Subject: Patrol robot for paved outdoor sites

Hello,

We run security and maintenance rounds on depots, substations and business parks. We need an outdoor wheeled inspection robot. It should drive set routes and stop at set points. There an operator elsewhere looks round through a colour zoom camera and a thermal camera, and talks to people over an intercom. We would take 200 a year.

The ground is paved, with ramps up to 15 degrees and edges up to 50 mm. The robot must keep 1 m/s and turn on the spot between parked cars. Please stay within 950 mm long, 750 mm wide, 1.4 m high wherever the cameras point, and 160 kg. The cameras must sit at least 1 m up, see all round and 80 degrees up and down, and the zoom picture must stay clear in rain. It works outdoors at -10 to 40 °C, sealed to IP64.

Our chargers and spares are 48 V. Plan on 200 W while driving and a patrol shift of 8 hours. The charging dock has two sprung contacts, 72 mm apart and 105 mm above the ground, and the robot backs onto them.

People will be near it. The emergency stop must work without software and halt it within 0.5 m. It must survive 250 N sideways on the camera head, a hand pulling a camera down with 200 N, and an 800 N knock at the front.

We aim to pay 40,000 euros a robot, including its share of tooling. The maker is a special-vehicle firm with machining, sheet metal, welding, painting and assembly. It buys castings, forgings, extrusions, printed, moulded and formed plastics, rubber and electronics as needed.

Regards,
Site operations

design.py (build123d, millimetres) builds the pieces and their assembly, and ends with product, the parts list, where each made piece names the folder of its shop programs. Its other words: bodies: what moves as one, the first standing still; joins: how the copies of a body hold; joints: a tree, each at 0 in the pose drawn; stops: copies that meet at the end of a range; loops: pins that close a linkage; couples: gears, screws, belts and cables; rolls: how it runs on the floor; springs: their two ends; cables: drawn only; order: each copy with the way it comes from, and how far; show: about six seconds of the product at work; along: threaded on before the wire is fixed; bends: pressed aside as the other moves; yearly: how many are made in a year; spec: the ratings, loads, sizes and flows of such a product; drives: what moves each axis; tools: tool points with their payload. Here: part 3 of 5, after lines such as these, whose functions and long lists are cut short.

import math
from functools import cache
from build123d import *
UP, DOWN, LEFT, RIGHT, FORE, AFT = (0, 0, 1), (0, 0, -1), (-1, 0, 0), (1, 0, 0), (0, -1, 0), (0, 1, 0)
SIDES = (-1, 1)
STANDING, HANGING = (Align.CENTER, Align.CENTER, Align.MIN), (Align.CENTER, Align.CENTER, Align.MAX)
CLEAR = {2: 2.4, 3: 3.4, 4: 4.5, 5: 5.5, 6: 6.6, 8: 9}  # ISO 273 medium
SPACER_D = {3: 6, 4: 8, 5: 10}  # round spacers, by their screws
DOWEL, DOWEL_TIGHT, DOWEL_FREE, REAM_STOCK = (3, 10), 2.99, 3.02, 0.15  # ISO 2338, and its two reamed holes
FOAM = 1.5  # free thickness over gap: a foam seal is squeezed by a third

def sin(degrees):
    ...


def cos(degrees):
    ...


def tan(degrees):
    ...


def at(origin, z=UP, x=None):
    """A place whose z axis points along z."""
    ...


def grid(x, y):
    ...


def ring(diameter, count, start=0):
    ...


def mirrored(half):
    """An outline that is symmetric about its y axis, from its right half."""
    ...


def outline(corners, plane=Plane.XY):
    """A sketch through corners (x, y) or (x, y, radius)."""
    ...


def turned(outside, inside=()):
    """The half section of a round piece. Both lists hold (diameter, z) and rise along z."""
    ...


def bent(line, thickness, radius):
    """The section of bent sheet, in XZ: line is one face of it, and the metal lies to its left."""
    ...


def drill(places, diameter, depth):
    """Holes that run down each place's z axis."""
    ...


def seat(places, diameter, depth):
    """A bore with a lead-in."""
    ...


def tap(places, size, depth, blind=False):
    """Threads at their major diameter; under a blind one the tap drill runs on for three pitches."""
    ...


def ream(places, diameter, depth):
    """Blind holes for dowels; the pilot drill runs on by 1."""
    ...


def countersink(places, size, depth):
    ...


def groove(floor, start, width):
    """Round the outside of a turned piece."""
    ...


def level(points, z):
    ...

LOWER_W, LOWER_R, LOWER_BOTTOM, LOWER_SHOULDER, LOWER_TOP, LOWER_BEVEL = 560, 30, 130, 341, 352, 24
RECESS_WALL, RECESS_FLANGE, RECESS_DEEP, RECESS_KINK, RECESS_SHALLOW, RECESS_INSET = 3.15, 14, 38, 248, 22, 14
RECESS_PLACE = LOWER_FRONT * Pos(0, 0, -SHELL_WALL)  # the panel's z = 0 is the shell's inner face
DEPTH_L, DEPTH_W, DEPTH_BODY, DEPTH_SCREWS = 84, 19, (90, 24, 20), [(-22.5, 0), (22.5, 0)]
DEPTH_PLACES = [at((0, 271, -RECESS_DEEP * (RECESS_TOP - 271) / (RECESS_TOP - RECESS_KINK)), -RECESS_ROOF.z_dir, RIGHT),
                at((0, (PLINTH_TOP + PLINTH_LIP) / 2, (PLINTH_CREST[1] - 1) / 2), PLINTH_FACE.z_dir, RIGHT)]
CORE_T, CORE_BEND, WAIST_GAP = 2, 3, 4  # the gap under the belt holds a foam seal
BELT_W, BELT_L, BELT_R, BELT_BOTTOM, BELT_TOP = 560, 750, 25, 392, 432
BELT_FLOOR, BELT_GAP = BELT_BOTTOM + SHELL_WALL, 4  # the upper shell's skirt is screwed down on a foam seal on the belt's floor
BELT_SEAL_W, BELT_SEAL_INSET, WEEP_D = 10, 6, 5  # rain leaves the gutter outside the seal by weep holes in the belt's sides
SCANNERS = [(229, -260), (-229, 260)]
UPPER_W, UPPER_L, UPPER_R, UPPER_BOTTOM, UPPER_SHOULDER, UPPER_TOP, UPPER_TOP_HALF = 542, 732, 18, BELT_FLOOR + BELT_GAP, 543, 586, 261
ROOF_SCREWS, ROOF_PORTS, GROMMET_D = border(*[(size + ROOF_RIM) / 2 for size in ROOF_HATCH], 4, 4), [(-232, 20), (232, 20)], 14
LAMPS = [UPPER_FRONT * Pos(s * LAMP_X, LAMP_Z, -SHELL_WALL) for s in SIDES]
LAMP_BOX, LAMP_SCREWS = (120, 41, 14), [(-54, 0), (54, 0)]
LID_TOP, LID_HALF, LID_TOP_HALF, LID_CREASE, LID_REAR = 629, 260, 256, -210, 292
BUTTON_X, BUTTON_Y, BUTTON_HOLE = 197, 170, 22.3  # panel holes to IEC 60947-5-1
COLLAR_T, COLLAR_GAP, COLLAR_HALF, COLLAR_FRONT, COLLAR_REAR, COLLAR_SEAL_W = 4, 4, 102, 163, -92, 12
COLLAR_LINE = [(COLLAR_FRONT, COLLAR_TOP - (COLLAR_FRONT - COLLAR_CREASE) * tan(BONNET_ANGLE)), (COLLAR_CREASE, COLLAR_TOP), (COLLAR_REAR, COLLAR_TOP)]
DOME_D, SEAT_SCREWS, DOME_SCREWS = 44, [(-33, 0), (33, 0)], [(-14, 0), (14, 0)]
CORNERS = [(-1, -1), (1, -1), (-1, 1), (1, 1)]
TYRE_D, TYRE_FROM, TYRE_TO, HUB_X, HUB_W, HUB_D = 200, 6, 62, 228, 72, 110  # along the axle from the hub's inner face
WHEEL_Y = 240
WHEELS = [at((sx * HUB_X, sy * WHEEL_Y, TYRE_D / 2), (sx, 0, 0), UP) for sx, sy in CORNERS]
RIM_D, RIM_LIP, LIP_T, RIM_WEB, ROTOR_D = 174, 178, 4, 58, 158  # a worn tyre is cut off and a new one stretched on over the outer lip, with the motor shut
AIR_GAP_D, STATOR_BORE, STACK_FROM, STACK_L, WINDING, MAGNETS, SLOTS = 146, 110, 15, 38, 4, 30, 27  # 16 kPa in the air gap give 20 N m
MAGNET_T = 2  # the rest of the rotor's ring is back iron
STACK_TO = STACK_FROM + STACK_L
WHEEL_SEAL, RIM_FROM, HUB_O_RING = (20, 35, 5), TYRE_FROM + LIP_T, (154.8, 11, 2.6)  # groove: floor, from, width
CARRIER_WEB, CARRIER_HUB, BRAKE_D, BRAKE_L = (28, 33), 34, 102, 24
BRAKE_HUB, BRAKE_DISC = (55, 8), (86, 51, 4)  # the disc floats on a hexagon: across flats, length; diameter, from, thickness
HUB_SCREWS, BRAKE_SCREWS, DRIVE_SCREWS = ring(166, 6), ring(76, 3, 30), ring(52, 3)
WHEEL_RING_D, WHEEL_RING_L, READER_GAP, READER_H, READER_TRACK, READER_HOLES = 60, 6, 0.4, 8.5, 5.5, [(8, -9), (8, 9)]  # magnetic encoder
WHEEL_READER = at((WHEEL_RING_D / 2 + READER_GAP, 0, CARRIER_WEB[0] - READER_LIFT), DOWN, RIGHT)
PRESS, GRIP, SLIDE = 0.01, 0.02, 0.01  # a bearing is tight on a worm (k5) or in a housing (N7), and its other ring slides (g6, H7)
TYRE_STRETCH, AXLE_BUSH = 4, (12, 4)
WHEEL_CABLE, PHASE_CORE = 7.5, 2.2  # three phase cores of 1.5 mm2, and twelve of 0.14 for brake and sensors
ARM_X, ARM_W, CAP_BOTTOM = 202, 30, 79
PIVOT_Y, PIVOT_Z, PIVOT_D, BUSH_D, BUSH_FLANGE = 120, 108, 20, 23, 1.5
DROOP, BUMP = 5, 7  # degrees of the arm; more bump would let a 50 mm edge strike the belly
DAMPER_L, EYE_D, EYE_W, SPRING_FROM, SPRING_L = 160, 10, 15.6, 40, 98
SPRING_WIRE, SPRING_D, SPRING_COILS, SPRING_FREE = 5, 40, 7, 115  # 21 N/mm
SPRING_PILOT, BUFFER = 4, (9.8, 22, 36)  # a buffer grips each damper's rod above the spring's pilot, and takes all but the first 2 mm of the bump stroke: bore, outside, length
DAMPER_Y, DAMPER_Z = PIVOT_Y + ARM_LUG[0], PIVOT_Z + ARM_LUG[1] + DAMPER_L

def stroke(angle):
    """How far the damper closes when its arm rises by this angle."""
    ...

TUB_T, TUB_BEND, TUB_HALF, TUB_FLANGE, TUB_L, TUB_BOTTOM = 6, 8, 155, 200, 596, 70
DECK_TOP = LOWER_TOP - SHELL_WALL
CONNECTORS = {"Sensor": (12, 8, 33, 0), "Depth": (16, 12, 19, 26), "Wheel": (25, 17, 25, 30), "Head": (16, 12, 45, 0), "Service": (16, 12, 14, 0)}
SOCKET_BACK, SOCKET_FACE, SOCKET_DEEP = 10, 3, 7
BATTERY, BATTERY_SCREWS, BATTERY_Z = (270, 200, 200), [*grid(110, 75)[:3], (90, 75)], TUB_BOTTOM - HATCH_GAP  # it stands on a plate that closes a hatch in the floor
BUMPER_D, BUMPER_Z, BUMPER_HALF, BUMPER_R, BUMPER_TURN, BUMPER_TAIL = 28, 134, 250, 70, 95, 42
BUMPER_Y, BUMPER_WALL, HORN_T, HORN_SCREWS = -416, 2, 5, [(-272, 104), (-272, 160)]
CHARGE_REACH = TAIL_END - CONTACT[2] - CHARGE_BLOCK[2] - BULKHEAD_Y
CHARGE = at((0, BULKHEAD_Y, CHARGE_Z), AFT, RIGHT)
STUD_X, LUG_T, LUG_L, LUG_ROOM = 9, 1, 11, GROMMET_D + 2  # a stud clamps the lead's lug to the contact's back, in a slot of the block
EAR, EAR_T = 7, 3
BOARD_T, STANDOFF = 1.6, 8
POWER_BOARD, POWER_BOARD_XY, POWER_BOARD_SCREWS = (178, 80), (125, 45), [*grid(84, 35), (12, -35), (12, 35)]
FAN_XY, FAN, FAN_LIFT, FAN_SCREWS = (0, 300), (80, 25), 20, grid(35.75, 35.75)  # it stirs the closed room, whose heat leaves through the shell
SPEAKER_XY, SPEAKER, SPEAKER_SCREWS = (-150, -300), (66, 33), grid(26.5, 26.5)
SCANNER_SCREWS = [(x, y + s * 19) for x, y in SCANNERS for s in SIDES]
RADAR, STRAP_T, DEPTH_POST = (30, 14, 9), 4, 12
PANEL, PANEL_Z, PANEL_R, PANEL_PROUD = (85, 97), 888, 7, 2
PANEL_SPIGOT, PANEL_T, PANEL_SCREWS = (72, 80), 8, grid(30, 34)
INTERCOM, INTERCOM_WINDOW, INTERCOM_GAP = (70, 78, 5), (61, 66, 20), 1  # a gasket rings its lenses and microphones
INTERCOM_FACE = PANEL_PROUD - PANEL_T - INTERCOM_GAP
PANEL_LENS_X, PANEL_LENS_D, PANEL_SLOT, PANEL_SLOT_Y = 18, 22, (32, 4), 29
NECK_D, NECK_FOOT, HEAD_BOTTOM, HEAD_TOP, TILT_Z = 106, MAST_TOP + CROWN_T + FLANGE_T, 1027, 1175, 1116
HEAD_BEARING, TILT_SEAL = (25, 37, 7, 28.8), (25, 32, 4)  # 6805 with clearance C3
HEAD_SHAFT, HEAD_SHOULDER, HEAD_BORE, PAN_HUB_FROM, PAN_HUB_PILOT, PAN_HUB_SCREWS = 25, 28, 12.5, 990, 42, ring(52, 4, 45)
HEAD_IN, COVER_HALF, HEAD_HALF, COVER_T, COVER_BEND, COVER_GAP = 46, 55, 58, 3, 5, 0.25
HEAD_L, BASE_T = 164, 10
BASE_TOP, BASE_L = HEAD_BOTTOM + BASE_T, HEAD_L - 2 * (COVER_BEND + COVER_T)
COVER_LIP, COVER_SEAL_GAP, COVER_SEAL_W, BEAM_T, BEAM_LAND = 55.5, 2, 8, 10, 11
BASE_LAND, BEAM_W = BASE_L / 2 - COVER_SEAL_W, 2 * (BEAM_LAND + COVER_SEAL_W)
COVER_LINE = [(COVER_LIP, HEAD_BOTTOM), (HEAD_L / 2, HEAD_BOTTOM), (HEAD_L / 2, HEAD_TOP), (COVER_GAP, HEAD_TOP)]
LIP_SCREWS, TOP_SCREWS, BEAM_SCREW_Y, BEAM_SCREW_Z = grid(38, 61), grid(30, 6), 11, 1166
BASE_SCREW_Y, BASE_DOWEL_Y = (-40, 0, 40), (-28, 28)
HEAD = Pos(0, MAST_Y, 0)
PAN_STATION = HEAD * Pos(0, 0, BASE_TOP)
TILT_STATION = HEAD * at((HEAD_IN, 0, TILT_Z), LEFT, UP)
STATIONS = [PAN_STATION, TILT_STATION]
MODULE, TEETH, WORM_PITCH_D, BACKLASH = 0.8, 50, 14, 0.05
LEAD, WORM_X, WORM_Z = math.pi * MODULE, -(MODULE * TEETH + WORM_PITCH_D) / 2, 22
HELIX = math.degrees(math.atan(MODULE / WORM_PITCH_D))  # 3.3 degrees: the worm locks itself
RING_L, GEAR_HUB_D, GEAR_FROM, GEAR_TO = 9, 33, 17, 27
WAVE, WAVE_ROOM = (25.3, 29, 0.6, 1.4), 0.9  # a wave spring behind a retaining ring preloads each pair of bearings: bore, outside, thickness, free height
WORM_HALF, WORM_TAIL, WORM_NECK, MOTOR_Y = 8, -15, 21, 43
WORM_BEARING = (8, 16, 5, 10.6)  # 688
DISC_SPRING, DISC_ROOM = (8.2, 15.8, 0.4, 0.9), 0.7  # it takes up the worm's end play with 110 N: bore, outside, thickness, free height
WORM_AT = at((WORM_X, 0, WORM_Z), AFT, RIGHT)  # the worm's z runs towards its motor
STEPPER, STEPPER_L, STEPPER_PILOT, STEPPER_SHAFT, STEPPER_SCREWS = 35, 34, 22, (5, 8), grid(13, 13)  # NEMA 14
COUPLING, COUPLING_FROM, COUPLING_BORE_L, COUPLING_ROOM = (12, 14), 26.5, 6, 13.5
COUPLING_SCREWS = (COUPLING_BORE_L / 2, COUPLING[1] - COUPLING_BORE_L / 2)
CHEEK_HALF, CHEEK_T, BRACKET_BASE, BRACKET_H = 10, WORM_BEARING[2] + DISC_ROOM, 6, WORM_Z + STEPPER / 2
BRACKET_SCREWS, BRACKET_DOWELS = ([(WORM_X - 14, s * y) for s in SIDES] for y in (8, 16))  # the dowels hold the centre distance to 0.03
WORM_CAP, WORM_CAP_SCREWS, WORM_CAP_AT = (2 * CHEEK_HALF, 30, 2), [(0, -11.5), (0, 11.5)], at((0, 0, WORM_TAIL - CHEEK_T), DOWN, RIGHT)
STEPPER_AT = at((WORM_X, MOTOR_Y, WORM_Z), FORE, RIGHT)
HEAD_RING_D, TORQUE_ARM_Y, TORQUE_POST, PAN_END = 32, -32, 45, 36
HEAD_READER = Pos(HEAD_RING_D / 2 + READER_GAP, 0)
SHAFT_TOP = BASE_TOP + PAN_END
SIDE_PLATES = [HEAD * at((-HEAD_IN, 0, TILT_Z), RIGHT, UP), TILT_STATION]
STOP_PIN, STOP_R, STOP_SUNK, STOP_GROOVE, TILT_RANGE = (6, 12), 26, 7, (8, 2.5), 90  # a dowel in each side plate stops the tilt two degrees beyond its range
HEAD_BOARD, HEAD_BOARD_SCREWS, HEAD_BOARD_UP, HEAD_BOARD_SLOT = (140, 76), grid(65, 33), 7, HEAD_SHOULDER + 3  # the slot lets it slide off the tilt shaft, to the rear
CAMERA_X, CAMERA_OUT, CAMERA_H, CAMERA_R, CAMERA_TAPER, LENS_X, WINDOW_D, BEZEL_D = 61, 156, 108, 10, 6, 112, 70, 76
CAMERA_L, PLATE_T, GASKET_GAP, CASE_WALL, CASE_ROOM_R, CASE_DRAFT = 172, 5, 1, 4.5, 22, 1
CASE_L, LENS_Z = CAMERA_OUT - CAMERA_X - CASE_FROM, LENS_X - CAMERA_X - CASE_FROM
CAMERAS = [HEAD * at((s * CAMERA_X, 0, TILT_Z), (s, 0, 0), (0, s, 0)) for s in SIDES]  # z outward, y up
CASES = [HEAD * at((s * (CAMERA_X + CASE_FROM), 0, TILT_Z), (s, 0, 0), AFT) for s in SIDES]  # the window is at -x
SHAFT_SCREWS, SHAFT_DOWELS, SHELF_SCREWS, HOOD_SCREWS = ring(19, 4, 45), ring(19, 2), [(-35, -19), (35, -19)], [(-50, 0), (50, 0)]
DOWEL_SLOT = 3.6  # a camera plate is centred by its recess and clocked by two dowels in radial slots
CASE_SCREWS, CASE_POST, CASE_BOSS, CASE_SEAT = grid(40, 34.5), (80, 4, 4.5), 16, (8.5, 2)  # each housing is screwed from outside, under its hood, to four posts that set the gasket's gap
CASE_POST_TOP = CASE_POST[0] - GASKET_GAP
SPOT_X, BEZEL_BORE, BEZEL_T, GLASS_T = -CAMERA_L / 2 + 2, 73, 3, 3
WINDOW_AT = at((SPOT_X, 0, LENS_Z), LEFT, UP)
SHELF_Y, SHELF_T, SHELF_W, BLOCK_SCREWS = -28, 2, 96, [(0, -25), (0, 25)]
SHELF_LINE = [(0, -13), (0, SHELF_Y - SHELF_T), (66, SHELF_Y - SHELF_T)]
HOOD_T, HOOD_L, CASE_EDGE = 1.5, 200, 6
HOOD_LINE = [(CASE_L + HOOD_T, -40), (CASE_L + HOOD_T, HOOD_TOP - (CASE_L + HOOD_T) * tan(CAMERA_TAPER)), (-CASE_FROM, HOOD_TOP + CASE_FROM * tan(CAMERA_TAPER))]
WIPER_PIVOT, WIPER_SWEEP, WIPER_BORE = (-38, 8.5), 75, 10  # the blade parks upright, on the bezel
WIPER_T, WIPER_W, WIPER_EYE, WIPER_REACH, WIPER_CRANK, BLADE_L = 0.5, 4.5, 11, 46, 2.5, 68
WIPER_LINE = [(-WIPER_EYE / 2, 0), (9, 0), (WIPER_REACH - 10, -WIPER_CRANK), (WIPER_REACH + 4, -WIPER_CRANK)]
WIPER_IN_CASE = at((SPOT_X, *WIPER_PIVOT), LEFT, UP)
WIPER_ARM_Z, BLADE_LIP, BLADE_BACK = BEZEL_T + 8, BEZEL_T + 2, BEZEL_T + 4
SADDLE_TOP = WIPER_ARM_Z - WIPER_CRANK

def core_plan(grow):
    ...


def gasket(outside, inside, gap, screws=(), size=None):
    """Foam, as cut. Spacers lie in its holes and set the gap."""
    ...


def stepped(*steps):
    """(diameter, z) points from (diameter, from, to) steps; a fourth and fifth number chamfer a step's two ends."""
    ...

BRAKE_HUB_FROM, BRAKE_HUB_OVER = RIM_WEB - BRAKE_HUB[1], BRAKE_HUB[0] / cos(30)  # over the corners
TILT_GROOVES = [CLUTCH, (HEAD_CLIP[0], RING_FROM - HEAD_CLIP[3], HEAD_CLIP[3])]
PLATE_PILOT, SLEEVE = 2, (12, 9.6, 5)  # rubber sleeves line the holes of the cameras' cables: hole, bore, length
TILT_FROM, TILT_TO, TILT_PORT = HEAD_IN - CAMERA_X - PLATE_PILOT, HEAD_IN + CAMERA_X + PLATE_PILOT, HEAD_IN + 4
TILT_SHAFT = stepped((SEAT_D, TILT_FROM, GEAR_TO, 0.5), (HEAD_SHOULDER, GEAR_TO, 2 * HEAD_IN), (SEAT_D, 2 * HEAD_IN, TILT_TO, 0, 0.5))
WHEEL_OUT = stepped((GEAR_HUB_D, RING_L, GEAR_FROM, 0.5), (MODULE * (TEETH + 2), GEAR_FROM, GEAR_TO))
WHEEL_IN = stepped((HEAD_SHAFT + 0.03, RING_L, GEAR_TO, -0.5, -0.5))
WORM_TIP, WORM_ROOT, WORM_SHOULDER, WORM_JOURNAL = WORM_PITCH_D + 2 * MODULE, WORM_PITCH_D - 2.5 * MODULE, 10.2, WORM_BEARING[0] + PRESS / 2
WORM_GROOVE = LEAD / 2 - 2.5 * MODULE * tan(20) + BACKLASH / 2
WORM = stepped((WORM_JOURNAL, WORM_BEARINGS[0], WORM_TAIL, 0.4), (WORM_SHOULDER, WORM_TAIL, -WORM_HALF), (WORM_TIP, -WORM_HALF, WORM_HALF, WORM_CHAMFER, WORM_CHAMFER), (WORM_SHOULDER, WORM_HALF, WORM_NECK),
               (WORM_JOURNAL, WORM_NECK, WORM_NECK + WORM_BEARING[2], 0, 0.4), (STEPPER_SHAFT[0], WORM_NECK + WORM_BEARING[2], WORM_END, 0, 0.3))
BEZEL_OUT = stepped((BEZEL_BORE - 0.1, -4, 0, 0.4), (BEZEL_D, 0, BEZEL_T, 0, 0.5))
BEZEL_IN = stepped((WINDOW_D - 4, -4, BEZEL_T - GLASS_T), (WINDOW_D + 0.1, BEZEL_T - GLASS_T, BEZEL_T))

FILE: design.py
def make_tilt_shaft():
    with BuildPart() as shaft:
        revolve(turned(TILT_SHAFT), Axis.Z)
        drill([(0, 0, TILT_TO)], HEAD_BORE, TILT_TO - TILT_FROM)
        for size in TILT_GROOVES:
            groove(*size)
        drill([at((HEAD_SHOULDER, 0, TILT_PORT), RIGHT)], SLEEVE[0], HEAD_SHOULDER)  # the cameras' cables enter here
        tap([at((*p, z), (0, 0, z)) for z in (TILT_FROM, TILT_TO) for p in SHAFT_SCREWS], 3, 9, blind=True)
        ream([at((y, x, z), (0, 0, z)) for z in (TILT_FROM, TILT_TO) for x, y in SHAFT_DOWELS], DOWEL_TIGHT, DOWEL[1] - PLATE_T + PLATE_PILOT)
    return shaft.part


def gear_section():
    """Involute teeth of 20 degrees, one of them on +x."""
    pitch = MODULE * TEETH / 2
    base, radii = pitch * cos(20), [pitch - 1.25 * MODULE, pitch, pitch + MODULE]
    roll = [math.degrees(math.tan(a) - a) for a in (math.acos(base / r) for r in radii)]
    half = [math.degrees((LEAD - BACKLASH) / 4 / pitch) + roll[1] - r for r in roll]
    with BuildSketch() as section:
        with BuildLine():
            for k in range(TEETH):
                rise, fall, following = ([(r * cos(360 * n / TEETH + s * h), r * sin(360 * n / TEETH + s * h)) for r, h in zip(radii, half)] for n, s in ((k, -1), (k, 1), (k + 1, -1)))
                ThreePointArc(*rise)
                Line(rise[2], fall[2])
                ThreePointArc(*fall)
                Line(fall[0], following[0])
        make_face()
    return section.face()


# Each wheel is lapped with its worm until the teeth bear along 3 mm, 390 MPa at the rated torque. They are drawn as hobbed, without that shallow throat
def make_worm_wheel():
    width = GEAR_TO - GEAR_FROM
    twist = math.degrees(width * tan(HELIX) / (MODULE * TEETH / 2))
    with BuildPart() as wheel:
        add(Solid.extrude_linear_with_rotation(Pos(0, 0, GEAR_FROM) * Rot(0, 0, -twist / 2) * gear_section(), (0, 0, GEAR_FROM), (0, 0, width), twist))
        revolve(turned([*WHEEL_OUT[:3]]), Axis.Z)
        revolve(turned(WHEEL_IN), Axis.Z, mode=Mode.SUBTRACT)
    return wheel.part


def make_worm():
    """One right-handed start; a groove crosses z = 0 at +x."""
    rise = (WORM_TIP - WORM_ROOT) / 2 + 0.2
    flank = [(WORM_ROOT / 2, WORM_GROOVE / 2), (WORM_ROOT / 2 + rise, WORM_GROOVE / 2 + rise * tan(20))]
    turn = Solid.sweep(outline([*flank, *[(r, -z) for r, z in flank[::-1]]], Plane.XZ).face(), Edge.make_helix(LEAD, LEAD, WORM_PITCH_D / 2), is_frenet=True)
    with BuildPart() as worm:
        with Locations(Rot(0, 0, 100)):
            add(revolve(turned(WORM), Axis.Z, mode=Mode.PRIVATE))
        for k in range(-4, 4):
            add(Pos(0, 0, k * LEAD) * turn, mode=Mode.SUBTRACT)
    return worm.part


BRACKET_PLAN = [(WORM_X - STEPPER / 2 - 1, WORM_TAIL - CHEEK_T), (WORM_X + CHEEK_HALF, WORM_TAIL - CHEEK_T), (WORM_X + CHEEK_HALF, WORM_NECK, 6.5),
                (WORM_X + STEPPER / 2, WORM_NECK), (WORM_X + STEPPER / 2, MOTOR_Y), (WORM_X - STEPPER / 2 - 1, MOTOR_Y)]


def make_worm_bracket():
    """The worm slides in through the tail cheek with both its bearings on."""
    tail = WORM_AT * WORM_CAP_AT
    with BuildPart() as bracket:
        extrude(outline(BRACKET_PLAN), BRACKET_BASE)
        with Locations((WORM_X, WORM_TAIL)):
            Box(2 * CHEEK_HALF, CHEEK_T, BRACKET_H, align=(Align.CENTER, Align.MAX, Align.MIN))
        with Locations((WORM_X + STEPPER / 2, WORM_NECK)):
            Box(STEPPER + 1, MOTOR_Y - WORM_NECK, BRACKET_H, align=(Align.MAX, Align.MIN, Align.MIN))
        seat([tail], WORM_BEARING[1] + SLIDE, CHEEK_T)
        drill([WORM_AT * at((0, 0, WORM_NECK), DOWN)], WORM_BEARING[1] + SLIDE, WORM_BEARING[2])
        drill([WORM_AT * Pos(0, 0, MOTOR_Y)], COUPLING_ROOM, MOTOR_Y - WORM_NECK)
        seat([WORM_AT * Pos(0, 0, MOTOR_Y)], STEPPER_PILOT, 2.5)  # the pilot of a NEMA 14 motor
        drill([WORM_AT * Pos(*p, MOTOR_Y) for p in STEPPER_SCREWS], CLEAR[3], MOTOR_Y - WORM_NECK)
        drill([(WORM_X, COUPLING_FROM + COUPLING_SCREWS[0], BRACKET_H)], 4, STEPPER / 2)  # for the coupling's key
        tap([tail * Pos(*p) for p in WORM_CAP_SCREWS], 3, CHEEK_T)
        drill(level(BRACKET_SCREWS, BRACKET_BASE), CLEAR[4], BRACKET_BASE)
        drill(level(BRACKET_DOWELS, BRACKET_BASE), DOWEL_FREE, BRACKET_BASE)
    return bracket.part


def make_worm_cap():
    with BuildPart() as cap:
        with BuildSketch():
            RectangleRounded(*WORM_CAP[:2], 3)
        extrude(amount=WORM_CAP[2])
        drill(level(WORM_CAP_SCREWS, WORM_CAP[2]), CLEAR[3], WORM_CAP[2])
    return cap.part


def make_head_base():
    with BuildPart() as base:
        Box(2 * HEAD_IN, BASE_L, BASE_T, align=HANGING)
        for start, depth in ((COVER_LIP - COVER_GAP, COVER_T), (BASE_LAND, COVER_T + COVER_SEAL_GAP)):  # for the covers' lips and seals
            with Locations(*[(0, s * (start + BASE_L / 2) / 2, depth - BASE_T) for s in SIDES]):
                Box(2 * HEAD_IN, BASE_L / 2 - start, depth, align=HANGING, mode=Mode.SUBTRACT)
        seat([at((0, 0, -BASE_T), DOWN)], PAN_HUB_PILOT, BASE_T)
        countersink(level(PAN_HUB_SCREWS, 0), 4, BASE_T)
        tap(level(BRACKET_SCREWS, 0), 4, BASE_T)
        ream(level(BRACKET_DOWELS, 0), DOWEL_TIGHT, DOWEL[1] / 2)
        tap([(0, TORQUE_ARM_Y, 0), *level(LIP_SCREWS, 0), *[HEAD_READER * Pos(*p) for p in READER_HOLES]], 3, BASE_T)
        tap([at((s * HEAD_IN, y, -BASE_T / 2), (s, 0, 0)) for s in SIDES for y in BASE_SCREW_Y], 4, 11, blind=True)
        ream([at((s * HEAD_IN, y, -BASE_T / 2), (s, 0, 0)) for s in SIDES for y in BASE_DOWEL_Y], DOWEL_FREE, DOWEL[1] / 2 + 0.5)
    return base.part


def make_head_beam():
    """It ties the side plates' tops; z = 0 is the land under the covers."""
    with BuildPart() as beam:
        Box(2 * HEAD_IN, BEAM_W, BEAM_T, align=HANGING)
        with Locations(*[(0, s * (BEAM_W - COVER_SEAL_W) / 2) for s in SIDES]):
            Box(2 * HEAD_IN, COVER_SEAL_W, COVER_SEAL_GAP, align=HANGING, mode=Mode.SUBTRACT)
        tap(level(TOP_SCREWS, 0), 3, 6, blind=True)
        tap([at((x, y, BEAM_SCREW_Z + COVER_T - HEAD_TOP), (x, 0, 0)) for x, y in grid(HEAD_IN, BEAM_SCREW_Y)], 3, 9, blind=True)
    return beam.part


SIDE_T, SIDE_SPIGOT, SIDE_BORE_DEPTH = HEAD_HALF - HEAD_IN, COVER_HALF - HEAD_IN, 4.5
SIDE_SCREWS, SIDE_DOWELS = ([(HEAD_BOTTOM + BASE_T / 2 - TILT_Z, y) for y in row] for row in (BASE_SCREW_Y, BASE_DOWEL_Y))

BEAM_SCREWS = [(BEAM_SCREW_Z - TILT_Z, s * BEAM_SCREW_Y) for s in SIDES]


def side_outline(inset):
    """A side plate's outline, so far inside the covers'; x points up. Between the covers' lips it comes down to the base's underside."""
    top, foot, half, radius = HEAD_TOP - TILT_Z - inset, HEAD_BOTTOM - TILT_Z, HEAD_L / 2 - inset, COVER_BEND + COVER_T - inset
    corners = [(top, half, radius), *([(foot + inset, half, radius), (foot + inset, COVER_LIP - 1.5, 6.5), (foot, COVER_LIP - 9.5)] if inset > COVER_T else [(foot, half, radius)])]
    return outline([*corners, *[(x, -y, *r) for x, y, *r in corners[::-1]]])


def side_plate():
    with BuildPart() as plate:
        extrude(side_outline(COVER_T + COVER_SEAL_GAP), -SIDE_SPIGOT)
        extrude(Pos(0, 0, -SIDE_SPIGOT) * side_outline(0.5), SIDE_SPIGOT - SIDE_T)
        seat([(0, 0, 0)], HEAD_BEARING[1] - GRIP, HEAD_BEARING[2])
        seat([at((0, 0, -SIDE_T), DOWN)], TILT_SEAL[1], SIDE_T)
        drill(level(SIDE_SCREWS, 0), CLEAR[4], SIDE_T)
        drill([at((*p, -SIDE_T), DOWN) for p in SIDE_SCREWS], 7.8, SIDE_BORE_DEPTH)
        countersink([at((*p, -SIDE_T), DOWN) for p in BEAM_SCREWS], 3, SIDE_T)
        ream(level(SIDE_DOWELS, 0), DOWEL_TIGHT, DOWEL[1] / 2)
        ream([at((-STOP_R, 0, -SIDE_T), DOWN)], STOP_PIN[0] - PRESS, STOP_SUNK)
    return plate.part


def make_left_plate():
    with BuildPart() as plate:
        add(side_plate())
        tap([(HEAD_BOARD_UP + up, y, 0) for y, up in HEAD_BOARD_SCREWS], 3, 7.5, blind=True)
    return plate.part


def make_right_plate():
    with BuildPart() as plate:
        add(side_plate())
        tap(level(BRACKET_SCREWS, 0), 4, 7.5, blind=True)
        ream(level(BRACKET_DOWELS, 0), DOWEL_TIGHT, DOWEL[1] / 2)
        tap([HEAD_READER * Pos(*p) for p in READER_HOLES], 3, 7.5, blind=True)
    return plate.part


COVERS = [HEAD * Rot(0, 0, s * 90) for s in SIDES]
COVER_SCREWS = [at((y, x, z), way) for points, z, way in ((LIP_SCREWS, HEAD_BOTTOM, DOWN), (TOP_SCREWS, HEAD_TOP, UP)) for x, y in points if y > 0]


def make_head_cover():
    with BuildPart() as cover:
        extrude(bent(COVER_LINE, COVER_T, COVER_BEND), COVER_HALF - COVER_GAP, both=True)
        countersink(COVER_SCREWS, 3, COVER_T)
    return cover.part


def stop_groove():
    with BuildSketch() as sketch:
        SlotArc(CenterArc((0, 0), STOP_R, -90 - TILT_RANGE, 2 * TILT_RANGE, mode=Mode.PRIVATE), STOP_GROOVE[0])
    return sketch.sketch


def dowel_slots():
    with BuildSketch() as sketch:
        with Locations(*SHAFT_DOWELS):
            SlotOverall(DOWEL_SLOT, DOWEL_FREE)
    return sketch.sketch


def make_camera_plate():
    with BuildPart() as plate:
        with BuildSketch():
            RectangleRounded(CAMERA_L, CAMERA_H, CAMERA_R)
        extrude(amount=PLATE_T)
        seat([at((0, 0, 0), DOWN)], HEAD_SHAFT + 0.04, PLATE_PILOT)
        extrude(stop_groove(), STOP_GROOVE[1], dir=UP, mode=Mode.SUBTRACT)
        drill([(0, 0, PLATE_T)], SLEEVE[0], PLATE_T)
        drill(level(SHAFT_SCREWS, PLATE_T), CLEAR[3], PLATE_T)
        extrude(dowel_slots(), PLATE_T, mode=Mode.SUBTRACT)
        tap(level(CASE_SCREWS, PLATE_T), 4, PLATE_T)
        tap(level(SHELF_SCREWS, PLATE_T), 3, PLATE_T)
    return plate.part


def make_camera_gasket():
    return gasket((CAMERA_L, CAMERA_H, CAMERA_R), (CAMERA_L - 2 * CASE_WALL, CAMERA_H - 2 * CASE_WALL, CASE_ROOM_R), GASKET_GAP)


def case_body(inset, radius, edge, start):
    with BuildPart() as body:
        for z in (start, CASE_L - inset):
            with BuildSketch(Plane.XY.offset(z)):
                RectangleRounded(CAMERA_L - 2 * inset - 2 * z * tan(CASE_DRAFT), CAMERA_H - 2 * inset - 2 * z * tan(CAMERA_TAPER), radius)
        loft()
        fillet(body.edges().group_by(Axis.Z)[-1], edge)
    return body.part


def case_room(start):
    """The hollow of a camera housing as cast, round the bosses for its posts."""
    foot, ceiling, root = CASE_POST_TOP - CASE_SEAT[1], CASE_L - CASE_WALL, CASE_BOSS / 2 + 0.5
    with BuildPart() as boss:
        revolve(outline([(0, foot), (CASE_BOSS / 2, foot), (root, ceiling, 2.5), (root + 3, ceiling), (0, CASE_L)], Plane.XZ), Axis.Z)
    with BuildPart() as room:
        add(case_body(CASE_WALL, CASE_ROOM_R, 3, start))
        with Locations(*CASE_SCREWS):
            add(boss.part, mode=Mode.SUBTRACT)
    return room.part


def make_thermal_housing():
    with BuildPart() as housing:
        add(case_body(0, CAMERA_R, CASE_EDGE, 0))
        add(case_room(-1), mode=Mode.SUBTRACT)
        drill([WINDOW_AT * Pos(0, 0, 5)], BEZEL_D + 1, 5)
        seat([WINDOW_AT], BEZEL_BORE, 14)
        drill(level(CASE_SCREWS, CASE_POST_TOP), *CASE_SEAT)
        countersink(level(CASE_SCREWS, CASE_L), 4, CASE_L - CASE_POST_TOP)
        tap(level(HOOD_SCREWS, CASE_L), 3, CASE_WALL)
    return housing.part


def make_zoom_housing():
    with BuildPart() as housing:
        add(make_thermal_housing())
        drill([WIPER_IN_CASE * Pos(0, 0, 5)], WIPER_BORE + 2.4, 5)
        drill([WIPER_IN_CASE], WIPER_BORE + 0.05, 16)
    return housing.part


def make_bezel():
    with BuildPart() as bezel:
        revolve(turned(BEZEL_OUT, BEZEL_IN), Axis.Z)
    return bezel.part


def make_sun_hood():
    with BuildPart() as hood:
        extrude(bent(HOOD_LINE, HOOD_T, CASE_EDGE), HOOD_L / 2, both=True)
        chamfer(hood.edges().filter_by(Axis.X).group_by(Axis.Z)[0], 14)
        drill([at((CASE_L + HOOD_T, y, z), RIGHT) for y, z in HOOD_SCREWS], CLEAR[3], HOOD_T)
    return hood.part


def make_camera_shelf():
    with BuildPart() as shelf:
        extrude(bent(SHELF_LINE, SHELF_T, SHELF_T), SHELF_W / 2, both=True)
        drill([at((SHELF_T, y, z), RIGHT) for y, z in SHELF_SCREWS], CLEAR[3], SHELF_T)
        drill([(LENS_X - CAMERA_X - PLATE_T, y, SHELF_Y) for _, y in BLOCK_SCREWS], CLEAR[3], SHELF_T)
    return shelf.part


def make_wiper_arm():
    """Drawn as it sits on the blade; x runs along it."""
    with BuildPart() as arm:
        extrude(bent(WIPER_LINE, WIPER_T, 4 * WIPER_T), WIPER_EYE / 2, both=True)
        with BuildSketch():
            Circle(WIPER_EYE / 2)
            with Locations((WIPER_LINE[-1][0] / 2, 0)):
                SlotOverall(WIPER_LINE[-1][0], WIPER_W)
            with BuildSketch(mode=Mode.SUBTRACT):  # for the two flats of the motor's shaft
                Circle(3.05)
                Rectangle(7, 4.1, mode=Mode.INTERSECT)
        extrude(amount=2 * WIPER_CRANK, both=True, mode=Mode.INTERSECT)
        drill([(WIPER_REACH, 0, 0)], CLEAR[2], WIPER_CRANK)
    return arm.part


# ---------------------------------------------------------------- circuit boards, bare
def board(size, screws, hole=3.2):
    with BuildPart() as plate:
        with BuildSketch():
            RectangleRounded(*size, 3)
        extrude(amount=BOARD_T)
        drill(level(screws, BOARD_T), hole, BOARD_T)
    return plate.part


def make_power_board():
    return board(POWER_BOARD, POWER_BOARD_SCREWS)


def make_lamp_board():
    return board(LAMP_BOX[:2], LAMP_SCREWS)


def make_head_board():
    with BuildPart() as plate:
        add(board(HEAD_BOARD, HEAD_BOARD_SCREWS))
        with BuildSketch():
            with Locations((-HEAD_BOARD[0] / 2, -HEAD_BOARD_UP)):
                SlotCenterToCenter(HEAD_BOARD[0], HEAD_BOARD_SLOT)
        extrude(amount=BOARD_T, mode=Mode.SUBTRACT)
    return plate.part


# ---------------------------------------------------------------- bought: fasteners, bearings, seals
HEADS = {"ISO4762": {2: (3.8, 2), 3: (5.5, 3), 4: (7, 4), 5: (8.5, 5), 6: (10, 6), 8: (13, 8)}, "ISO7380": {3: (5.7, 1.65), 4: (7.6, 2.2), 5: (9.5, 2.75), 8: (14, 4.4)}, "TAPPING": {2.9: (5.5, 2.4)}}
BALL_ROW = 0.18  # how far the balls stand out over an inner ring's diameter, by its width


@cache
def make_screw(name):
    """A standard screw by its name, such as ISO4762 M4x12."""
    kind, size = name.split()
    d, length = map(float, size.lstrip("M").split("x"))
    shank, top = stepped((d, -length, 0, 0.12 * d)), 0
    if kind == "ISO10642":
        shank[-1:] = [(d, -0.62 * d), (2.24 * d, 0)]
    elif kind in HEADS:
        across, top = HEADS[kind][d]
        shank += stepped((across, 0, top, 0, 0.1 * d)) if kind == "ISO4762" else [(across, 0), (across, 0.15 * top), (0.9 * across, 0.4 * top), (0.42 * across, top)]
    with BuildPart() as screw:
        revolve(turned(shank), Axis.Z)
        with BuildSketch(Plane.XY.offset(top)):
            RegularPolygon((0.44 if kind == "ISO4762" else 0.28) * d, 6)
        extrude(amount=-0.4 * d, mode=Mode.SUBTRACT)
    return screw.part


def make_shoulder_screw(length):
    """ISO 7379, shoulder 10, M8; z = 0 under the head."""
    with BuildPart() as screw:
        revolve(turned(stepped((8, -length - 13, -length, 0.8), (EYE_D - 0.03, -length, 0), (16, 0, 7, 0, 0.6))), Axis.Z)
        with BuildSketch(Plane.XY.offset(7)):
            RegularPolygon(2.9, 6)
        extrude(amount=-4, mode=Mode.SUBTRACT)
    return screw.part


def make_lock_nut(size, flats, height, whole):
    with BuildPart() as nut:
        with BuildSketch():
            RegularPolygon(flats / 2, 6, major_radius=False)
        extrude(amount=height)
        revolve(turned([(0.94 * flats, height), (0.8 * flats, whole)]), Axis.Z)
        drill([(0, 0, whole)], size, whole)
    return nut.part


def make_ring(bore, outside, width, edge=0):
    """A washer, a shim, or a ring of a bearing or a magnet."""
    with BuildPart() as part:
        revolve(turned(stepped((outside, 0, width, edge, edge)), stepped((bore, 0, width, -edge, -edge))), Axis.Z)
    return part.part


def make_inner_ring(bearing):
    bore, _, width, land = bearing
    with BuildPart() as part:
        revolve(turned(stepped((land, 0, 0.3 * width, 0.3), (land + BALL_ROW * width, 0.3 * width, 0.7 * width), (land, 0.7 * width, width, 0, 0.3)), stepped((bore, 0, width, -0.3, -0.3))), Axis.Z)
    return part.part


def make_outer_ring(bearing):
    _, outside, width, land = bearing
    with BuildPart() as part:
        add(make_ring(land + 0.5, outside, width, 0.3))
        drill([(0, 0, 0.7 * width + 0.02)], land + BALL_ROW * width + 0.04, 0.4 * width + 0.04)
    return part.part


def make_lip_seal(seal):
    r, h, w = seal[0] / 2, (seal[1] - seal[0]) / 2, seal[2]
    section = [(0.9, 0), (1, 0.1), (1, 0.9), (0.9, 1), (0.72, 1), (0.72, 0.3), (0.36, 0.3), (0.36, 0.95), (0.23, 0.95), (0, 0.72), (0.2, 0.28), (0.2, 0)]
    with BuildPart() as part:
        revolve(outline([(r + a * h, b * w) for a, b in section], Plane.XZ), Axis.Z)
    return part.part


def make_o_ring():
    with BuildPart() as part:
        Torus(HUB_O_RING[0] / 2 + 1, 1)
    return part.part


def make_key(key):
    with BuildPart() as part:
        with BuildSketch():
            SlotOverall(key[1], key[0])
        extrude(amount=key[0])
    return part.part


def make_bush():
    with BuildPart() as bush:
        revolve(turned(stepped((BUSH_D, -10, 0, 0.6), (30, 0, BUSH_FLANGE)), stepped((PIVOT_D, -10, BUSH_FLANGE))), Axis.Z)
    return bush.part


def make_grommet(cable, panel):
    """As fitted; loose, it is larger than its hole and tighter than its cable."""
    with BuildPart() as grommet:
        revolve(turned(stepped((GROMMET_D + 1.6, -panel - 2, -panel, 1.2), (GROMMET_D, -panel, 0), (GROMMET_D + 4, 0, 2, 0, 1)), stepped((cable, -panel - 2, 2, -0.5, -0.5))), Axis.Z)
    return grommet.part


def make_spacer(size, length):
    return make_ring(size + 0.3, SPACER_D[size], length)


def make_belt_seal():
    with BuildPart() as seal:
        with BuildSketch():
            for inset, mode in ((BELT_SEAL_INSET, Mode.ADD), (BELT_SEAL_INSET + BELT_SEAL_W, Mode.SUBTRACT)):
                RectangleRounded(BELT_W - 2 * inset, BELT_L - 2 * inset, BELT_R - inset, mode=mode)
        extrude(amount=FOAM * BELT_GAP)
    return seal.part


def make_cover_seal():
    """It is stuck inside a head cover."""
    inside, foot, top, thickness = HEAD_L / 2 - COVER_T, HEAD_BOTTOM + COVER_T, HEAD_TOP - COVER_T, FOAM * COVER_SEAL_GAP
    with BuildPart() as seal:
        extrude(bent([(BASE_LAND, foot), (inside, foot), (inside, top), (BEAM_LAND, top)], thickness, COVER_BEND - thickness), HEAD_IN + COVER_SEAL_W, both=True)
        window = [(BASE_L / 2, foot), (inside, foot), (inside, top), (BEAM_W / 2, top), (BEAM_W / 2, TILT_Z), (BASE_L / 2, TILT_Z)]
        extrude(outline(window, Plane.XZ), HEAD_IN, both=True, mode=Mode.SUBTRACT)
    return seal.part


def make_waist_seal():
    with BuildPart() as seal:
        extrude(core_plan(3), -FOAM * WAIST_GAP)
        extrude(core_plan(-3 - CORE_T), -FOAM * WAIST_GAP, mode=Mode.SUBTRACT)
    return seal.part


def make_collar_seal():
    with BuildPart() as seal:
        extrude(bent(COLLAR_LINE[::-1], FOAM * COLLAR_GAP, 2 * COLLAR_T), COLLAR_HALF, both=True)
        with Locations(((COLLAR_FRONT + COLLAR_REAR) / 2, 0, UPPER_TOP)):
            Box(COLLAR_FRONT - COLLAR_REAR - 2 * COLLAR_SEAL_W, 2 * (COLLAR_HALF - COLLAR_SEAL_W), 60, align=HANGING, mode=Mode.SUBTRACT)
    return seal.part


def make_dowel(size):
    d, length = size
    with BuildPart() as pin:
        revolve(turned(stepped((d, 0, length, d / 10, d / 10))), Axis.Z)
    return pin.part


def make_circlip(clip):
    """Sprung into its groove, with a lug at each side of its gap."""
    groove_d, edge_d, thickness, _ = clip
    with BuildPart() as part:
        with BuildSketch():
            Circle(max(groove_d, edge_d) / 2)
            Circle(min(groove_d, edge_d) / 2, mode=Mode.SUBTRACT)
            with Locations(*[(s * 3.6, -edge_d / 2) for s in SIDES]):
                Circle(1.7)
                Circle(0.9, mode=Mode.SUBTRACT)
            Rectangle(3.6, groove_d, align=(Align.CENTER, Align.MAX), mode=Mode.SUBTRACT)
        extrude(amount=thickness)
    return part.part


def make_wave_spring():
    bore, outside, thickness, height = WAVE
    edges = [Edge.make_spline([Vector(x, y, (height - thickness) * sin(22.5 * k) ** 2) for k, (x, y) in enumerate(ring(d, 24))], periodic=True) for d in (bore, outside)]
    with BuildPart() as spring:
        extrude(Face.make_surface_from_curves(*edges), thickness, dir=UP)
    return spring.part


def make_disc_spring():
    bore, outside, thickness, height = DISC_SPRING
    with BuildPart() as spring:
        revolve(outline([(outside / 2, 0), (outside / 2, thickness), (bore / 2, height), (bore / 2, height - thickness)], Plane.XZ), Axis.Z)
    return spring.part


def make_coupling():
    """Its sliding disc is not drawn"""
    d, length = COUPLING
    with BuildPart() as coupling:
        revolve(turned(stepped((d, 0, length, 0.3, 0.3))), Axis.Z)
        drill([at((0, 0, 0), DOWN), (0, 0, length)], STEPPER_SHAFT[0] + 0.02, COUPLING_BORE_L)
        tap([at((0, -d / 2, z), FORE) for z in COUPLING_SCREWS], 3, d / 2)
    return coupling.part


def make_socket(name):
    panel, coupling, *_ = CONNECTORS[name]
    with BuildPart() as part:
        with BuildSketch():
            RegularPolygon(panel / 2 + 1, 6, major_radius=False)
        extrude(amount=SOCKET_FACE)
        revolve(turned(stepped((panel, -SOCKET_BACK, 0, 0.5))), Axis.Z)
        drill([(0, 0, SOCKET_FACE)], coupling, SOCKET_DEEP)
    return part.part


def make_plug(name):
    """z = 0 is its socket's seat; the cable of an angled one leaves along x."""
    _, coupling, height, arm = CONNECTORS[name]
    nut = SOCKET_FACE + 10
    with BuildPart() as plug:
        revolve(turned(stepped((coupling, SOCKET_FACE - SOCKET_DEEP + 0.5, SOCKET_FACE, 0.4), (coupling + 3, SOCKET_FACE, nut, 0.5, 0.5), (coupling + 1, nut, height + bool(arm) * (coupling + 1) / 2, 0, 0.5))), Axis.Z)
        if arm:
            with Locations(at((0, 0, height), RIGHT)):
                Cylinder((coupling - 1) / 2, arm, align=STANDING)
    return plug.part


def make_cable_lug():
    """z = 0 is the contact's back, and the barrel stands on the axis."""
    with BuildPart() as lug:
        with BuildSketch():
            with Locations((STUD_X / 2, 0)):
                SlotCenterToCenter(STUD_X, 8)
        extrude(amount=-LUG_T)
        Cylinder(3, LUG_L, align=HANGING)
        drill([(STUD_X, 0, 0)], 4.3, LUG_T)
    return lug.part


def make_axle_bush():
    bore, depth = AXLE_BUSH
    with BuildPart() as bush:
        revolve(turned(stepped((bore + 3, -1.5, 0, 0.5), (bore + 0.9, 0, depth, 0, 0.6)), stepped((WHEEL_CABLE, -1.5, depth, -0.6))), Axis.Z)
    return bush.part


def make_tube_plug():
    with BuildPart() as plug:
        revolve(turned(stepped((BUMPER_D - 2 * BUMPER_WALL + 0.09, -12, 0, 1), (BUMPER_D, 0, 8))), Axis.Z)
        fillet(plug.edges().group_by(Axis.Z)[-1], 7)
    return plug.part


def make_standoff(length, size=3, stud=5.5):
    """A hexagon standoff with a stud below."""
    with BuildPart() as post:
        with BuildSketch():
            RegularPolygon(HEADS["ISO4762"][size][0] / 2, 6, major_radius=False)
        extrude(amount=length)
        Cylinder(size / 2, stud, align=HANGING)
        drill([(0, 0, length)], size, 2 * size)
    return post.part


# ---------------------------------------------------------------- bought: drives
def make_tyre():
    lip, bore = RIM_LIP / 2 + 0.5, (RIM_D - TYRE_STRETCH) / 2
    with BuildPart() as tyre:
        revolve(outline([(lip, TYRE_FROM), (TYRE_D / 2, TYRE_FROM, 5), (TYRE_D / 2, TYRE_TO, 5), (lip, TYRE_TO), (lip, TYRE_TO - LIP_T),
                         (bore, TYRE_TO - LIP_T), (bore, RIM_FROM), (lip, RIM_FROM)], Plane.XZ), Axis.Z)
        groove(TYRE_D - 5, TYRE_FROM + 6, 2.5)
    return tyre.part


def make_stator():
    with BuildPart() as stator:
        with BuildSketch(Plane.XY.offset(STACK_FROM)):
            Circle(AIR_GAP_D / 2 - 0.6)
            Circle(STATOR_BORE / 2, mode=Mode.SUBTRACT)
            with PolarLocations(AIR_GAP_D / 2, SLOTS):
                Rectangle(8, 3, mode=Mode.SUBTRACT)
        extrude(amount=STACK_L)
        revolve(turned(stepped((AIR_GAP_D - 8, STACK_FROM - WINDING, STACK_TO + WINDING, 2, 2)), stepped((STATOR_BORE + 8, STACK_FROM - WINDING, STACK_TO + WINDING))), Axis.Z)
    return stator.part


def make_rotor():
    with BuildPart() as rotor:
        with BuildSketch(Plane.XY.offset(STACK_FROM)):
            Circle(ROTOR_D / 2 - 0.03)
            Circle(AIR_GAP_D / 2, mode=Mode.SUBTRACT)
            with PolarLocations(AIR_GAP_D / 2, MAGNETS):  # the gaps between the magnets
                Rectangle(2 * MAGNET_T, 2, mode=Mode.SUBTRACT)
        extrude(amount=STACK_L)
    return rotor.part


def make_brake_body():
    """Coil, springs and armature lie on the web's side of the disc, and the counter plate beyond it."""
    z, (disc, start, thickness), bore = CARRIER_WEB[1], BRAKE_DISC, BRAKE_HUB_OVER + 4
    inside = stepped((CARRIER_HUB + 6, z, BRAKE_HUB_FROM - 1), (bore, BRAKE_HUB_FROM - 1, start - 0.15), (disc + 2, start - 0.15, start + thickness + 0.15), (bore, start + thickness + 0.15, z + BRAKE_L))
    with BuildPart() as body:
        revolve(turned(stepped((BRAKE_D, z, z + BRAKE_L, 0.5)), inside), Axis.Z)
        drill([at((*p, z), DOWN) for p in BRAKE_SCREWS], 4, 9)
    return body.part


def make_brake_disc():
    disc, start, thickness = BRAKE_DISC
    with BuildPart() as part:
        with BuildSketch(Plane.XY.offset(start)):
            Circle(disc / 2)
            RegularPolygon(BRAKE_HUB[0] / 2 + 0.1, 6, major_radius=False, mode=Mode.SUBTRACT)
        extrude(amount=thickness)
    return part.part


def make_reader():
    with BuildPart() as reader:
        Box(14, 10, READER_H, align=(Align.MIN, Align.CENTER, Align.MIN))
        Box(14, 25, EAR_T, align=(Align.MIN, Align.CENTER, Align.MIN))
        drill(level(READER_HOLES, EAR_T), CLEAR[3], EAR_T)
    return reader.part


PISTON = (-78, -70)


def make_damper_body():
    with BuildPart() as body:
        Cylinder(11, EYE_W, rotation=(0, 90, 0))
        revolve(turned(stepped((24, -96, -46, 1), (28, -46, -16, 0, 1), (14, -16, -7))), Axis.Z)
        revolve(turned(stepped((10.1, -96, PISTON[0] + stroke(-DROOP)), (20, PISTON[0] + stroke(-DROOP), PISTON[1] + stroke(BUMP)))), Axis.Z, mode=Mode.SUBTRACT)
        Cylinder(EYE_D / 2 + 0.02, EYE_W, rotation=(0, 90, 0), mode=Mode.SUBTRACT)
    return body.part


def make_damper_rod():
    seat = -SPRING_FROM - SPRING_L
    with BuildPart() as rod:
        revolve(turned(stepped((14, 7 - DAMPER_L, seat - 4), (SPRING_D + 4, seat - 4, seat), (SPRING_D - 2 * SPRING_WIRE - 1, seat, seat + SPRING_PILOT), (10, seat + SPRING_PILOT, PISTON[0]), (19.9, *PISTON))), Axis.Z)
        with Locations((0, 0, -DAMPER_L)):
            Cylinder(11, EYE_W, rotation=(0, 90, 0))
            Cylinder(EYE_D / 2 + 0.02, EYE_W, rotation=(0, 90, 0), mode=Mode.SUBTRACT)
    return rod.part


def make_stepper():
    with BuildPart() as case:
        Box(STEPPER, STEPPER, STEPPER_L, align=HANGING)
        chamfer(case.edges().filter_by(Axis.Z), 4)
        Cylinder(STEPPER_PILOT / 2 - 0.02, 2, align=STANDING)
        with Locations((0, STEPPER / 2, 5 - STEPPER_L)):  # its socket
            Box(12, 6, 6)
        drill([(0, 0, 2)], 5.1, 12)
        drill(level(STEPPER_SCREWS, 0), 3, 4.5)
    return case.part


def make_stepper_shaft():
    d, length = STEPPER_SHAFT
    with BuildPart() as shaft:
        revolve(turned(stepped((d, -9.9, length, 0, 0.3))), Axis.Z)
        with Locations((0, d / 2 - 0.5, 2.5)):
            Box(d, 1, length, align=(Align.CENTER, Align.MIN, Align.MIN), mode=Mode.SUBTRACT)
    return shaft.part


def make_slip_ring():
    with BuildPart() as case:
        revolve(turned(stepped((HEAD_BORE - 0.06, -18, 0, 0.5), (20, 0, 2))), Axis.Z)
        drill([(0, 0, 2)], 8.1, 12)
    return case.part


SLIP_ARM_Z = BASE_TOP + TORQUE_POST - SHAFT_TOP


def make_slip_rotor():
    with BuildPart() as rotor:
        revolve(turned(stepped((8, -9.9, SLIP_ARM_Z))), Axis.Z)
        with BuildSketch(Plane.XY.offset(SLIP_ARM_Z)):
            SlotCenterPoint((0, TORQUE_ARM_Y / 2), (0, 0), 9)
        extrude(amount=2)
        drill([(0, TORQUE_ARM_Y, SLIP_ARM_Z + 2)], CLEAR[3], 2)
    return rotor.part


def make_wiper_motor():
    with BuildPart() as case:
        revolve(turned(stepped((WIPER_BORE, -30, 0, 0.5), (WIPER_BORE + 2, 0, 4))), Axis.Z)
        drill([(0, 0, 4)], 6.1, 10)
    return case.part


def make_wiper_shaft():
    with BuildPart() as shaft:
        revolve(turned(stepped((6, -5.9, WIPER_ARM_Z + WIPER_T - 0.1))), Axis.Z)
        with Locations(*[(s * 3, 0, WIPER_ARM_Z) for s in SIDES]):
            Box(2, 6, 3, align=STANDING, mode=Mode.SUBTRACT)
        drill([(0, 0, WIPER_ARM_Z + WIPER_T)], 3, 8)
    return shaft.part


def make_wiper_blade():
    """The lip is drawn a little into the glass."""
    with BuildPart() as blade:
        extrude(outline(mirrored([(0.3, BEZEL_T - 0.3), (1.5, BLADE_LIP)]), Plane.XZ.offset(-WIPER_REACH)), BLADE_L / 2, both=True)
    return blade.part


def make_blade_back():
    """It rocks in its saddle, whose pin is not drawn"""
    with BuildPart() as back:
        with Locations((0, WIPER_REACH, BLADE_LIP)):
            Box(WIPER_W, BLADE_L, BLADE_BACK - BLADE_LIP, align=STANDING)
            Box(WIPER_W + 1.5, 9, SADDLE_TOP - BLADE_LIP, align=STANDING)
        drill([(0, WIPER_REACH, SADDLE_TOP)], 2, SADDLE_TOP - BLADE_LIP)
    return back.part


# ---------------------------------------------------------------- bought: electrics and sensors
def make_box(size, fins=0):
    """A boxed unit with two ears, a row of sockets on top at -y, and fins behind them."""
    length, width, height, sockets = size
    with BuildPart() as unit:
        Box(length, width, height, align=STANDING)
        chamfer(unit.edges().filter_by(Axis.Z), 2)
        Box(length + 4 * EAR, min(width - 4, 30), EAR_T, align=STANDING)
        drill([(s * (length / 2 + EAR), 0, EAR_T) for s in SIDES], CLEAR[4], EAR_T)
        with Locations(*[socket(size, k) for k in range(sockets)]):
            Box(11, 11, 8, align=HANGING)
        if fins:
            with Locations((0, 12, height)), GridLocations(length / (fins + 1), 0, fins, 1):
                Box(length / (fins + 1) - 3, width - 24, 8, align=HANGING, mode=Mode.SUBTRACT)
    return unit.part


def socket(size, k):
    """The mouth of a boxed unit's k-th socket."""
    return (k + 0.5) * (size[0] - 8) / size[3] - size[0] / 2 + 4, 11 - size[1] / 2, size[2] + 8


BATTERY_POLES = [(x, 70) for x in (-100, -60, -20, 20, 60, 100)]  # charge +, button, +, -, CAN, charge -


def make_battery():
    with BuildPart() as battery:
        Box(*BATTERY, align=STANDING)
        fillet(battery.edges().filter_by(Axis.Z), 8)
        with Locations(*level(BATTERY_POLES, BATTERY[2])):
            Cylinder(9, 8, align=STANDING)
        with Locations((0, -30, BATTERY[2])):  # handle
            Box(130, 20, 24, align=STANDING)
            Box(106, 20, 16, align=STANDING, mode=Mode.SUBTRACT)
        drill([at((*p, 0), DOWN) for p in BATTERY_SCREWS], 6, 14)
    return battery.part


def make_fan():
    side, height = FAN
    with BuildPart() as fan:
        with BuildSketch():
            RectangleRounded(side, side, 4)
            Circle(side / 2 - 2, mode=Mode.SUBTRACT)
            Circle(16)
        extrude(amount=height)
        with Locations((0, 0, height / 2)), PolarLocations(27, 7):
            Box(24, 20, 1.5, rotation=(40, 0, 0))
        drill(level(FAN_SCREWS, height), CLEAR[4], height)
    return fan.part


def make_speaker():
    side, height = SPEAKER
    with BuildPart() as speaker:
        with BuildSketch():
            RectangleRounded(side, side, 8)
        extrude(amount=EAR_T)
        revolve(turned([(side - 6, EAR_T), (36, 18), (45, 18), (45, height)]), Axis.Z)
        revolve(turned([(side - 10, 0), (20, 14)]), Axis.Z, mode=Mode.SUBTRACT)
        drill(level(SPEAKER_SCREWS, EAR_T), CLEAR[3], EAR_T)
    return speaker.part


def make_scanner():
    """A planar lidar, hung from z = 0."""
    reach = BELT_BOTTOM - LOWER_TOP - 0.5
    with BuildPart() as scanner:
        revolve(turned(stepped((62, -reach, 2 - reach, 0, 1), (41, 2 - reach, -14), (54, -14, 0, 1))), Axis.Z)
        with Locations(*level(ring(49, 4), 2 - reach)):  # struts round the window
            Cylinder(1.5, reach - 14, align=STANDING)
        drill([(x - SCANNERS[0][0], y - SCANNERS[0][1], 0) for x, y in SCANNER_SCREWS[:2]], 3, 8)
    return scanner.part


def make_dome_lidar():
    with BuildPart() as body:
        revolve(turned(stepped((DOME_D, 0, 15), (DOME_D + 5, 15, 21, 1, 1.5))), Axis.Z)
        for z in (4, 9):
            groove(DOME_D - 4, z, 2.5)
        drill([at((*p, 0), DOWN) for p in DOME_SCREWS], 3, 7)
    return body.part


def make_dome_window():
    with BuildPart() as dome:
        revolve(outline([(0, 21), (19, 21), (19, 42, 18.5), (0, 42)], Plane.XZ), Axis.Z)
    return dome.part


def make_depth_camera():
    with BuildPart() as camera:
        with Locations((0, 0, -RECESS_WALL - 0.1)):
            Box(*DEPTH_BODY[:2], DEPTH_BODY[2] - 0.1, align=HANGING)
        with BuildSketch(Plane.XY.offset(1)):
            SlotOverall(DEPTH_L, DEPTH_W)
        extrude(amount=-RECESS_WALL - 2)
        with BuildSketch(Plane.XY.offset(1)):
            SlotOverall(DEPTH_L - 4, DEPTH_W - 4)
        extrude(amount=-1, mode=Mode.SUBTRACT)
        drill([(x, 0, 0) for x in (-28, 0, 28)], 8, 1.5)
        drill([at((*p, -RECESS_WALL - DEPTH_BODY[2]), DOWN) for p in DEPTH_SCREWS], 3, 6)
    return camera.part


def make_intercom():
    with BuildPart() as unit:
        with BuildSketch(Plane.XY.offset(INTERCOM_FACE)):
            RectangleRounded(*INTERCOM)
        extrude(amount=-EAR_T)
        with Locations((0, 0, INTERCOM_FACE)):
            Box(66, 26, 24, align=HANGING)
        for s in SIDES:
            with Locations((s * PANEL_LENS_X, 0, INTERCOM_FACE)):
                Cylinder(PANEL_LENS_D / 2 - 0.2, PANEL_PROUD - INTERCOM_FACE - 1, align=STANDING)
            drill([(s * PANEL_LENS_X, 0, PANEL_PROUD)], 12, 2.5)
        drill(level(PANEL_SCREWS, INTERCOM_FACE), CLEAR[3], EAR_T)
    return unit.part


def make_camera_block(length, width, lens):
    """A zoom block or thermal core that looks along -y; its foot is z = 0."""
    with BuildPart() as block:
        Box(width, length, -2 * SHELF_Y, align=STANDING)
        chamfer(block.edges().filter_by(Axis.Y), 4)
        with BuildSketch(at((0, -length / 2, -SHELF_Y), FORE)):
            Circle(lens / 2)
        extrude(amount=74 - length / 2)
        drill([at((0, -74, -SHELF_Y), FORE)], lens - 6, 2)
        drill([at((*p, 0), DOWN) for p in BLOCK_SCREWS], 3, 6)
    return block.part


def make_disc(diameter, height):
    with BuildPart() as disc:
        Cylinder(diameter / 2, height, align=STANDING)
    return disc.part


def make_slab(length, width, height):
    with BuildPart() as slab:
        Box(length, width, height, align=STANDING)
    return slab.part

def make_button_body(collar, height):
    with BuildPart() as body:
        revolve(turned(stepped((20, -34, -16), (22, -16, 0), (collar, 0, height, 0, 1))), Axis.Z)
        drill([(0, 0, height)], 16, 10)
    return body.part


def make_button_head(*steps):
    with BuildPart() as head:
        revolve(turned(stepped(*steps)), Axis.Z)
    return head.part


def make_panel_nut(size):
    with BuildPart() as nut:
        with BuildSketch():
            RegularPolygon(size / 2 + 1.5, 6, major_radius=False)
            Circle(size / 2, mode=Mode.SUBTRACT)
        extrude(amount=-4)
    return nut.part


# ---------------------------------------------------------------- where things sit
def on(frames, points, z=0, way=UP):
    """The same points on each of several frames, frame by frame."""
    return [frame * at((*p, z), way) for frame in frames for p in points]


ORIGIN, CENTRE = Location(), [(0, 0)]
CROSS_SHAFTS = [at((0, s * PIVOT_Y, PIVOT_Z), RIGHT) for s in SIDES]
CORES = [Pos(0, 0, (DECK_TOP + BELT_BOTTOM - WAIST_GAP) / 2) * Rot(0, 0, turn) * Rot(-90, 0, 0) for turn in (0, 180)]
HORNS = [at((x, 0, 0), RIGHT, AFT) for x in (-TUB_HALF - HORN_T, TUB_HALF)]
PIVOTS, EYES, LUGS = ([at((sx * ARM_X, sy * y, z), (sx, 0, 0)) for sx, sy in CORNERS] for y, z in ((PIVOT_Y, PIVOT_Z), (DAMPER_Y, DAMPER_Z), (DAMPER_Y, DAMPER_Z - DAMPER_L)))
AXLE_CAPS = [at((sx * ARM_X, sy * WHEEL_Y, CAP_BOTTOM), UP, AFT) for sx, sy in CORNERS]
CHARGE_BLOCK_AT = CHARGE * Pos(0, 0, CHARGE_REACH)
DEPTH_CAMERAS = [RECESS_PLACE * place for place in DEPTH_PLACES]
STRAPS = [place * Pos(0, 0, -RECESS_WALL - DEPTH_BODY[2] - STRAP_T) for place in DEPTH_CAMERAS]
LAMP_BOARDS = [lamp * Pos(0, 0, -LAMP_BOX[2] - BOARD_T) for lamp in LAMPS]
BUTTONS = [Pos(s * BUTTON_X, BUTTON_Y, LID_TOP) for s in SIDES]
NECK_AT, PAN_HUB_AT = HEAD * Pos(0, 0, NECK_FOOT), HEAD * Pos(0, 0, PAN_HUB_FROM)
WORMS, STEPPERS, HEAD_READERS = ([station * place for station in STATIONS] for place in (WORM_AT, STEPPER_AT, HEAD_READER))
HEAD_BEARINGS = [PAN_HUB_AT, *[frame * Pos(0, 0, -HEAD_BEARING[2]) for frame in (PAN_STATION, *SIDE_PLATES)]]
WINDOWS = [case * WINDOW_AT for case in CASES]
SLEEVES = [TILT_STATION * at((HEAD_SHOULDER / 2 - SLEEVE[2], 0, TILT_PORT), RIGHT), *on(CAMERAS, CENTRE, PLATE_PILOT)]
WHEEL_READERS, WORM_CAPS = [wheel * WHEEL_READER for wheel in WHEELS], [worm * WORM_CAP_AT for worm in WORMS]
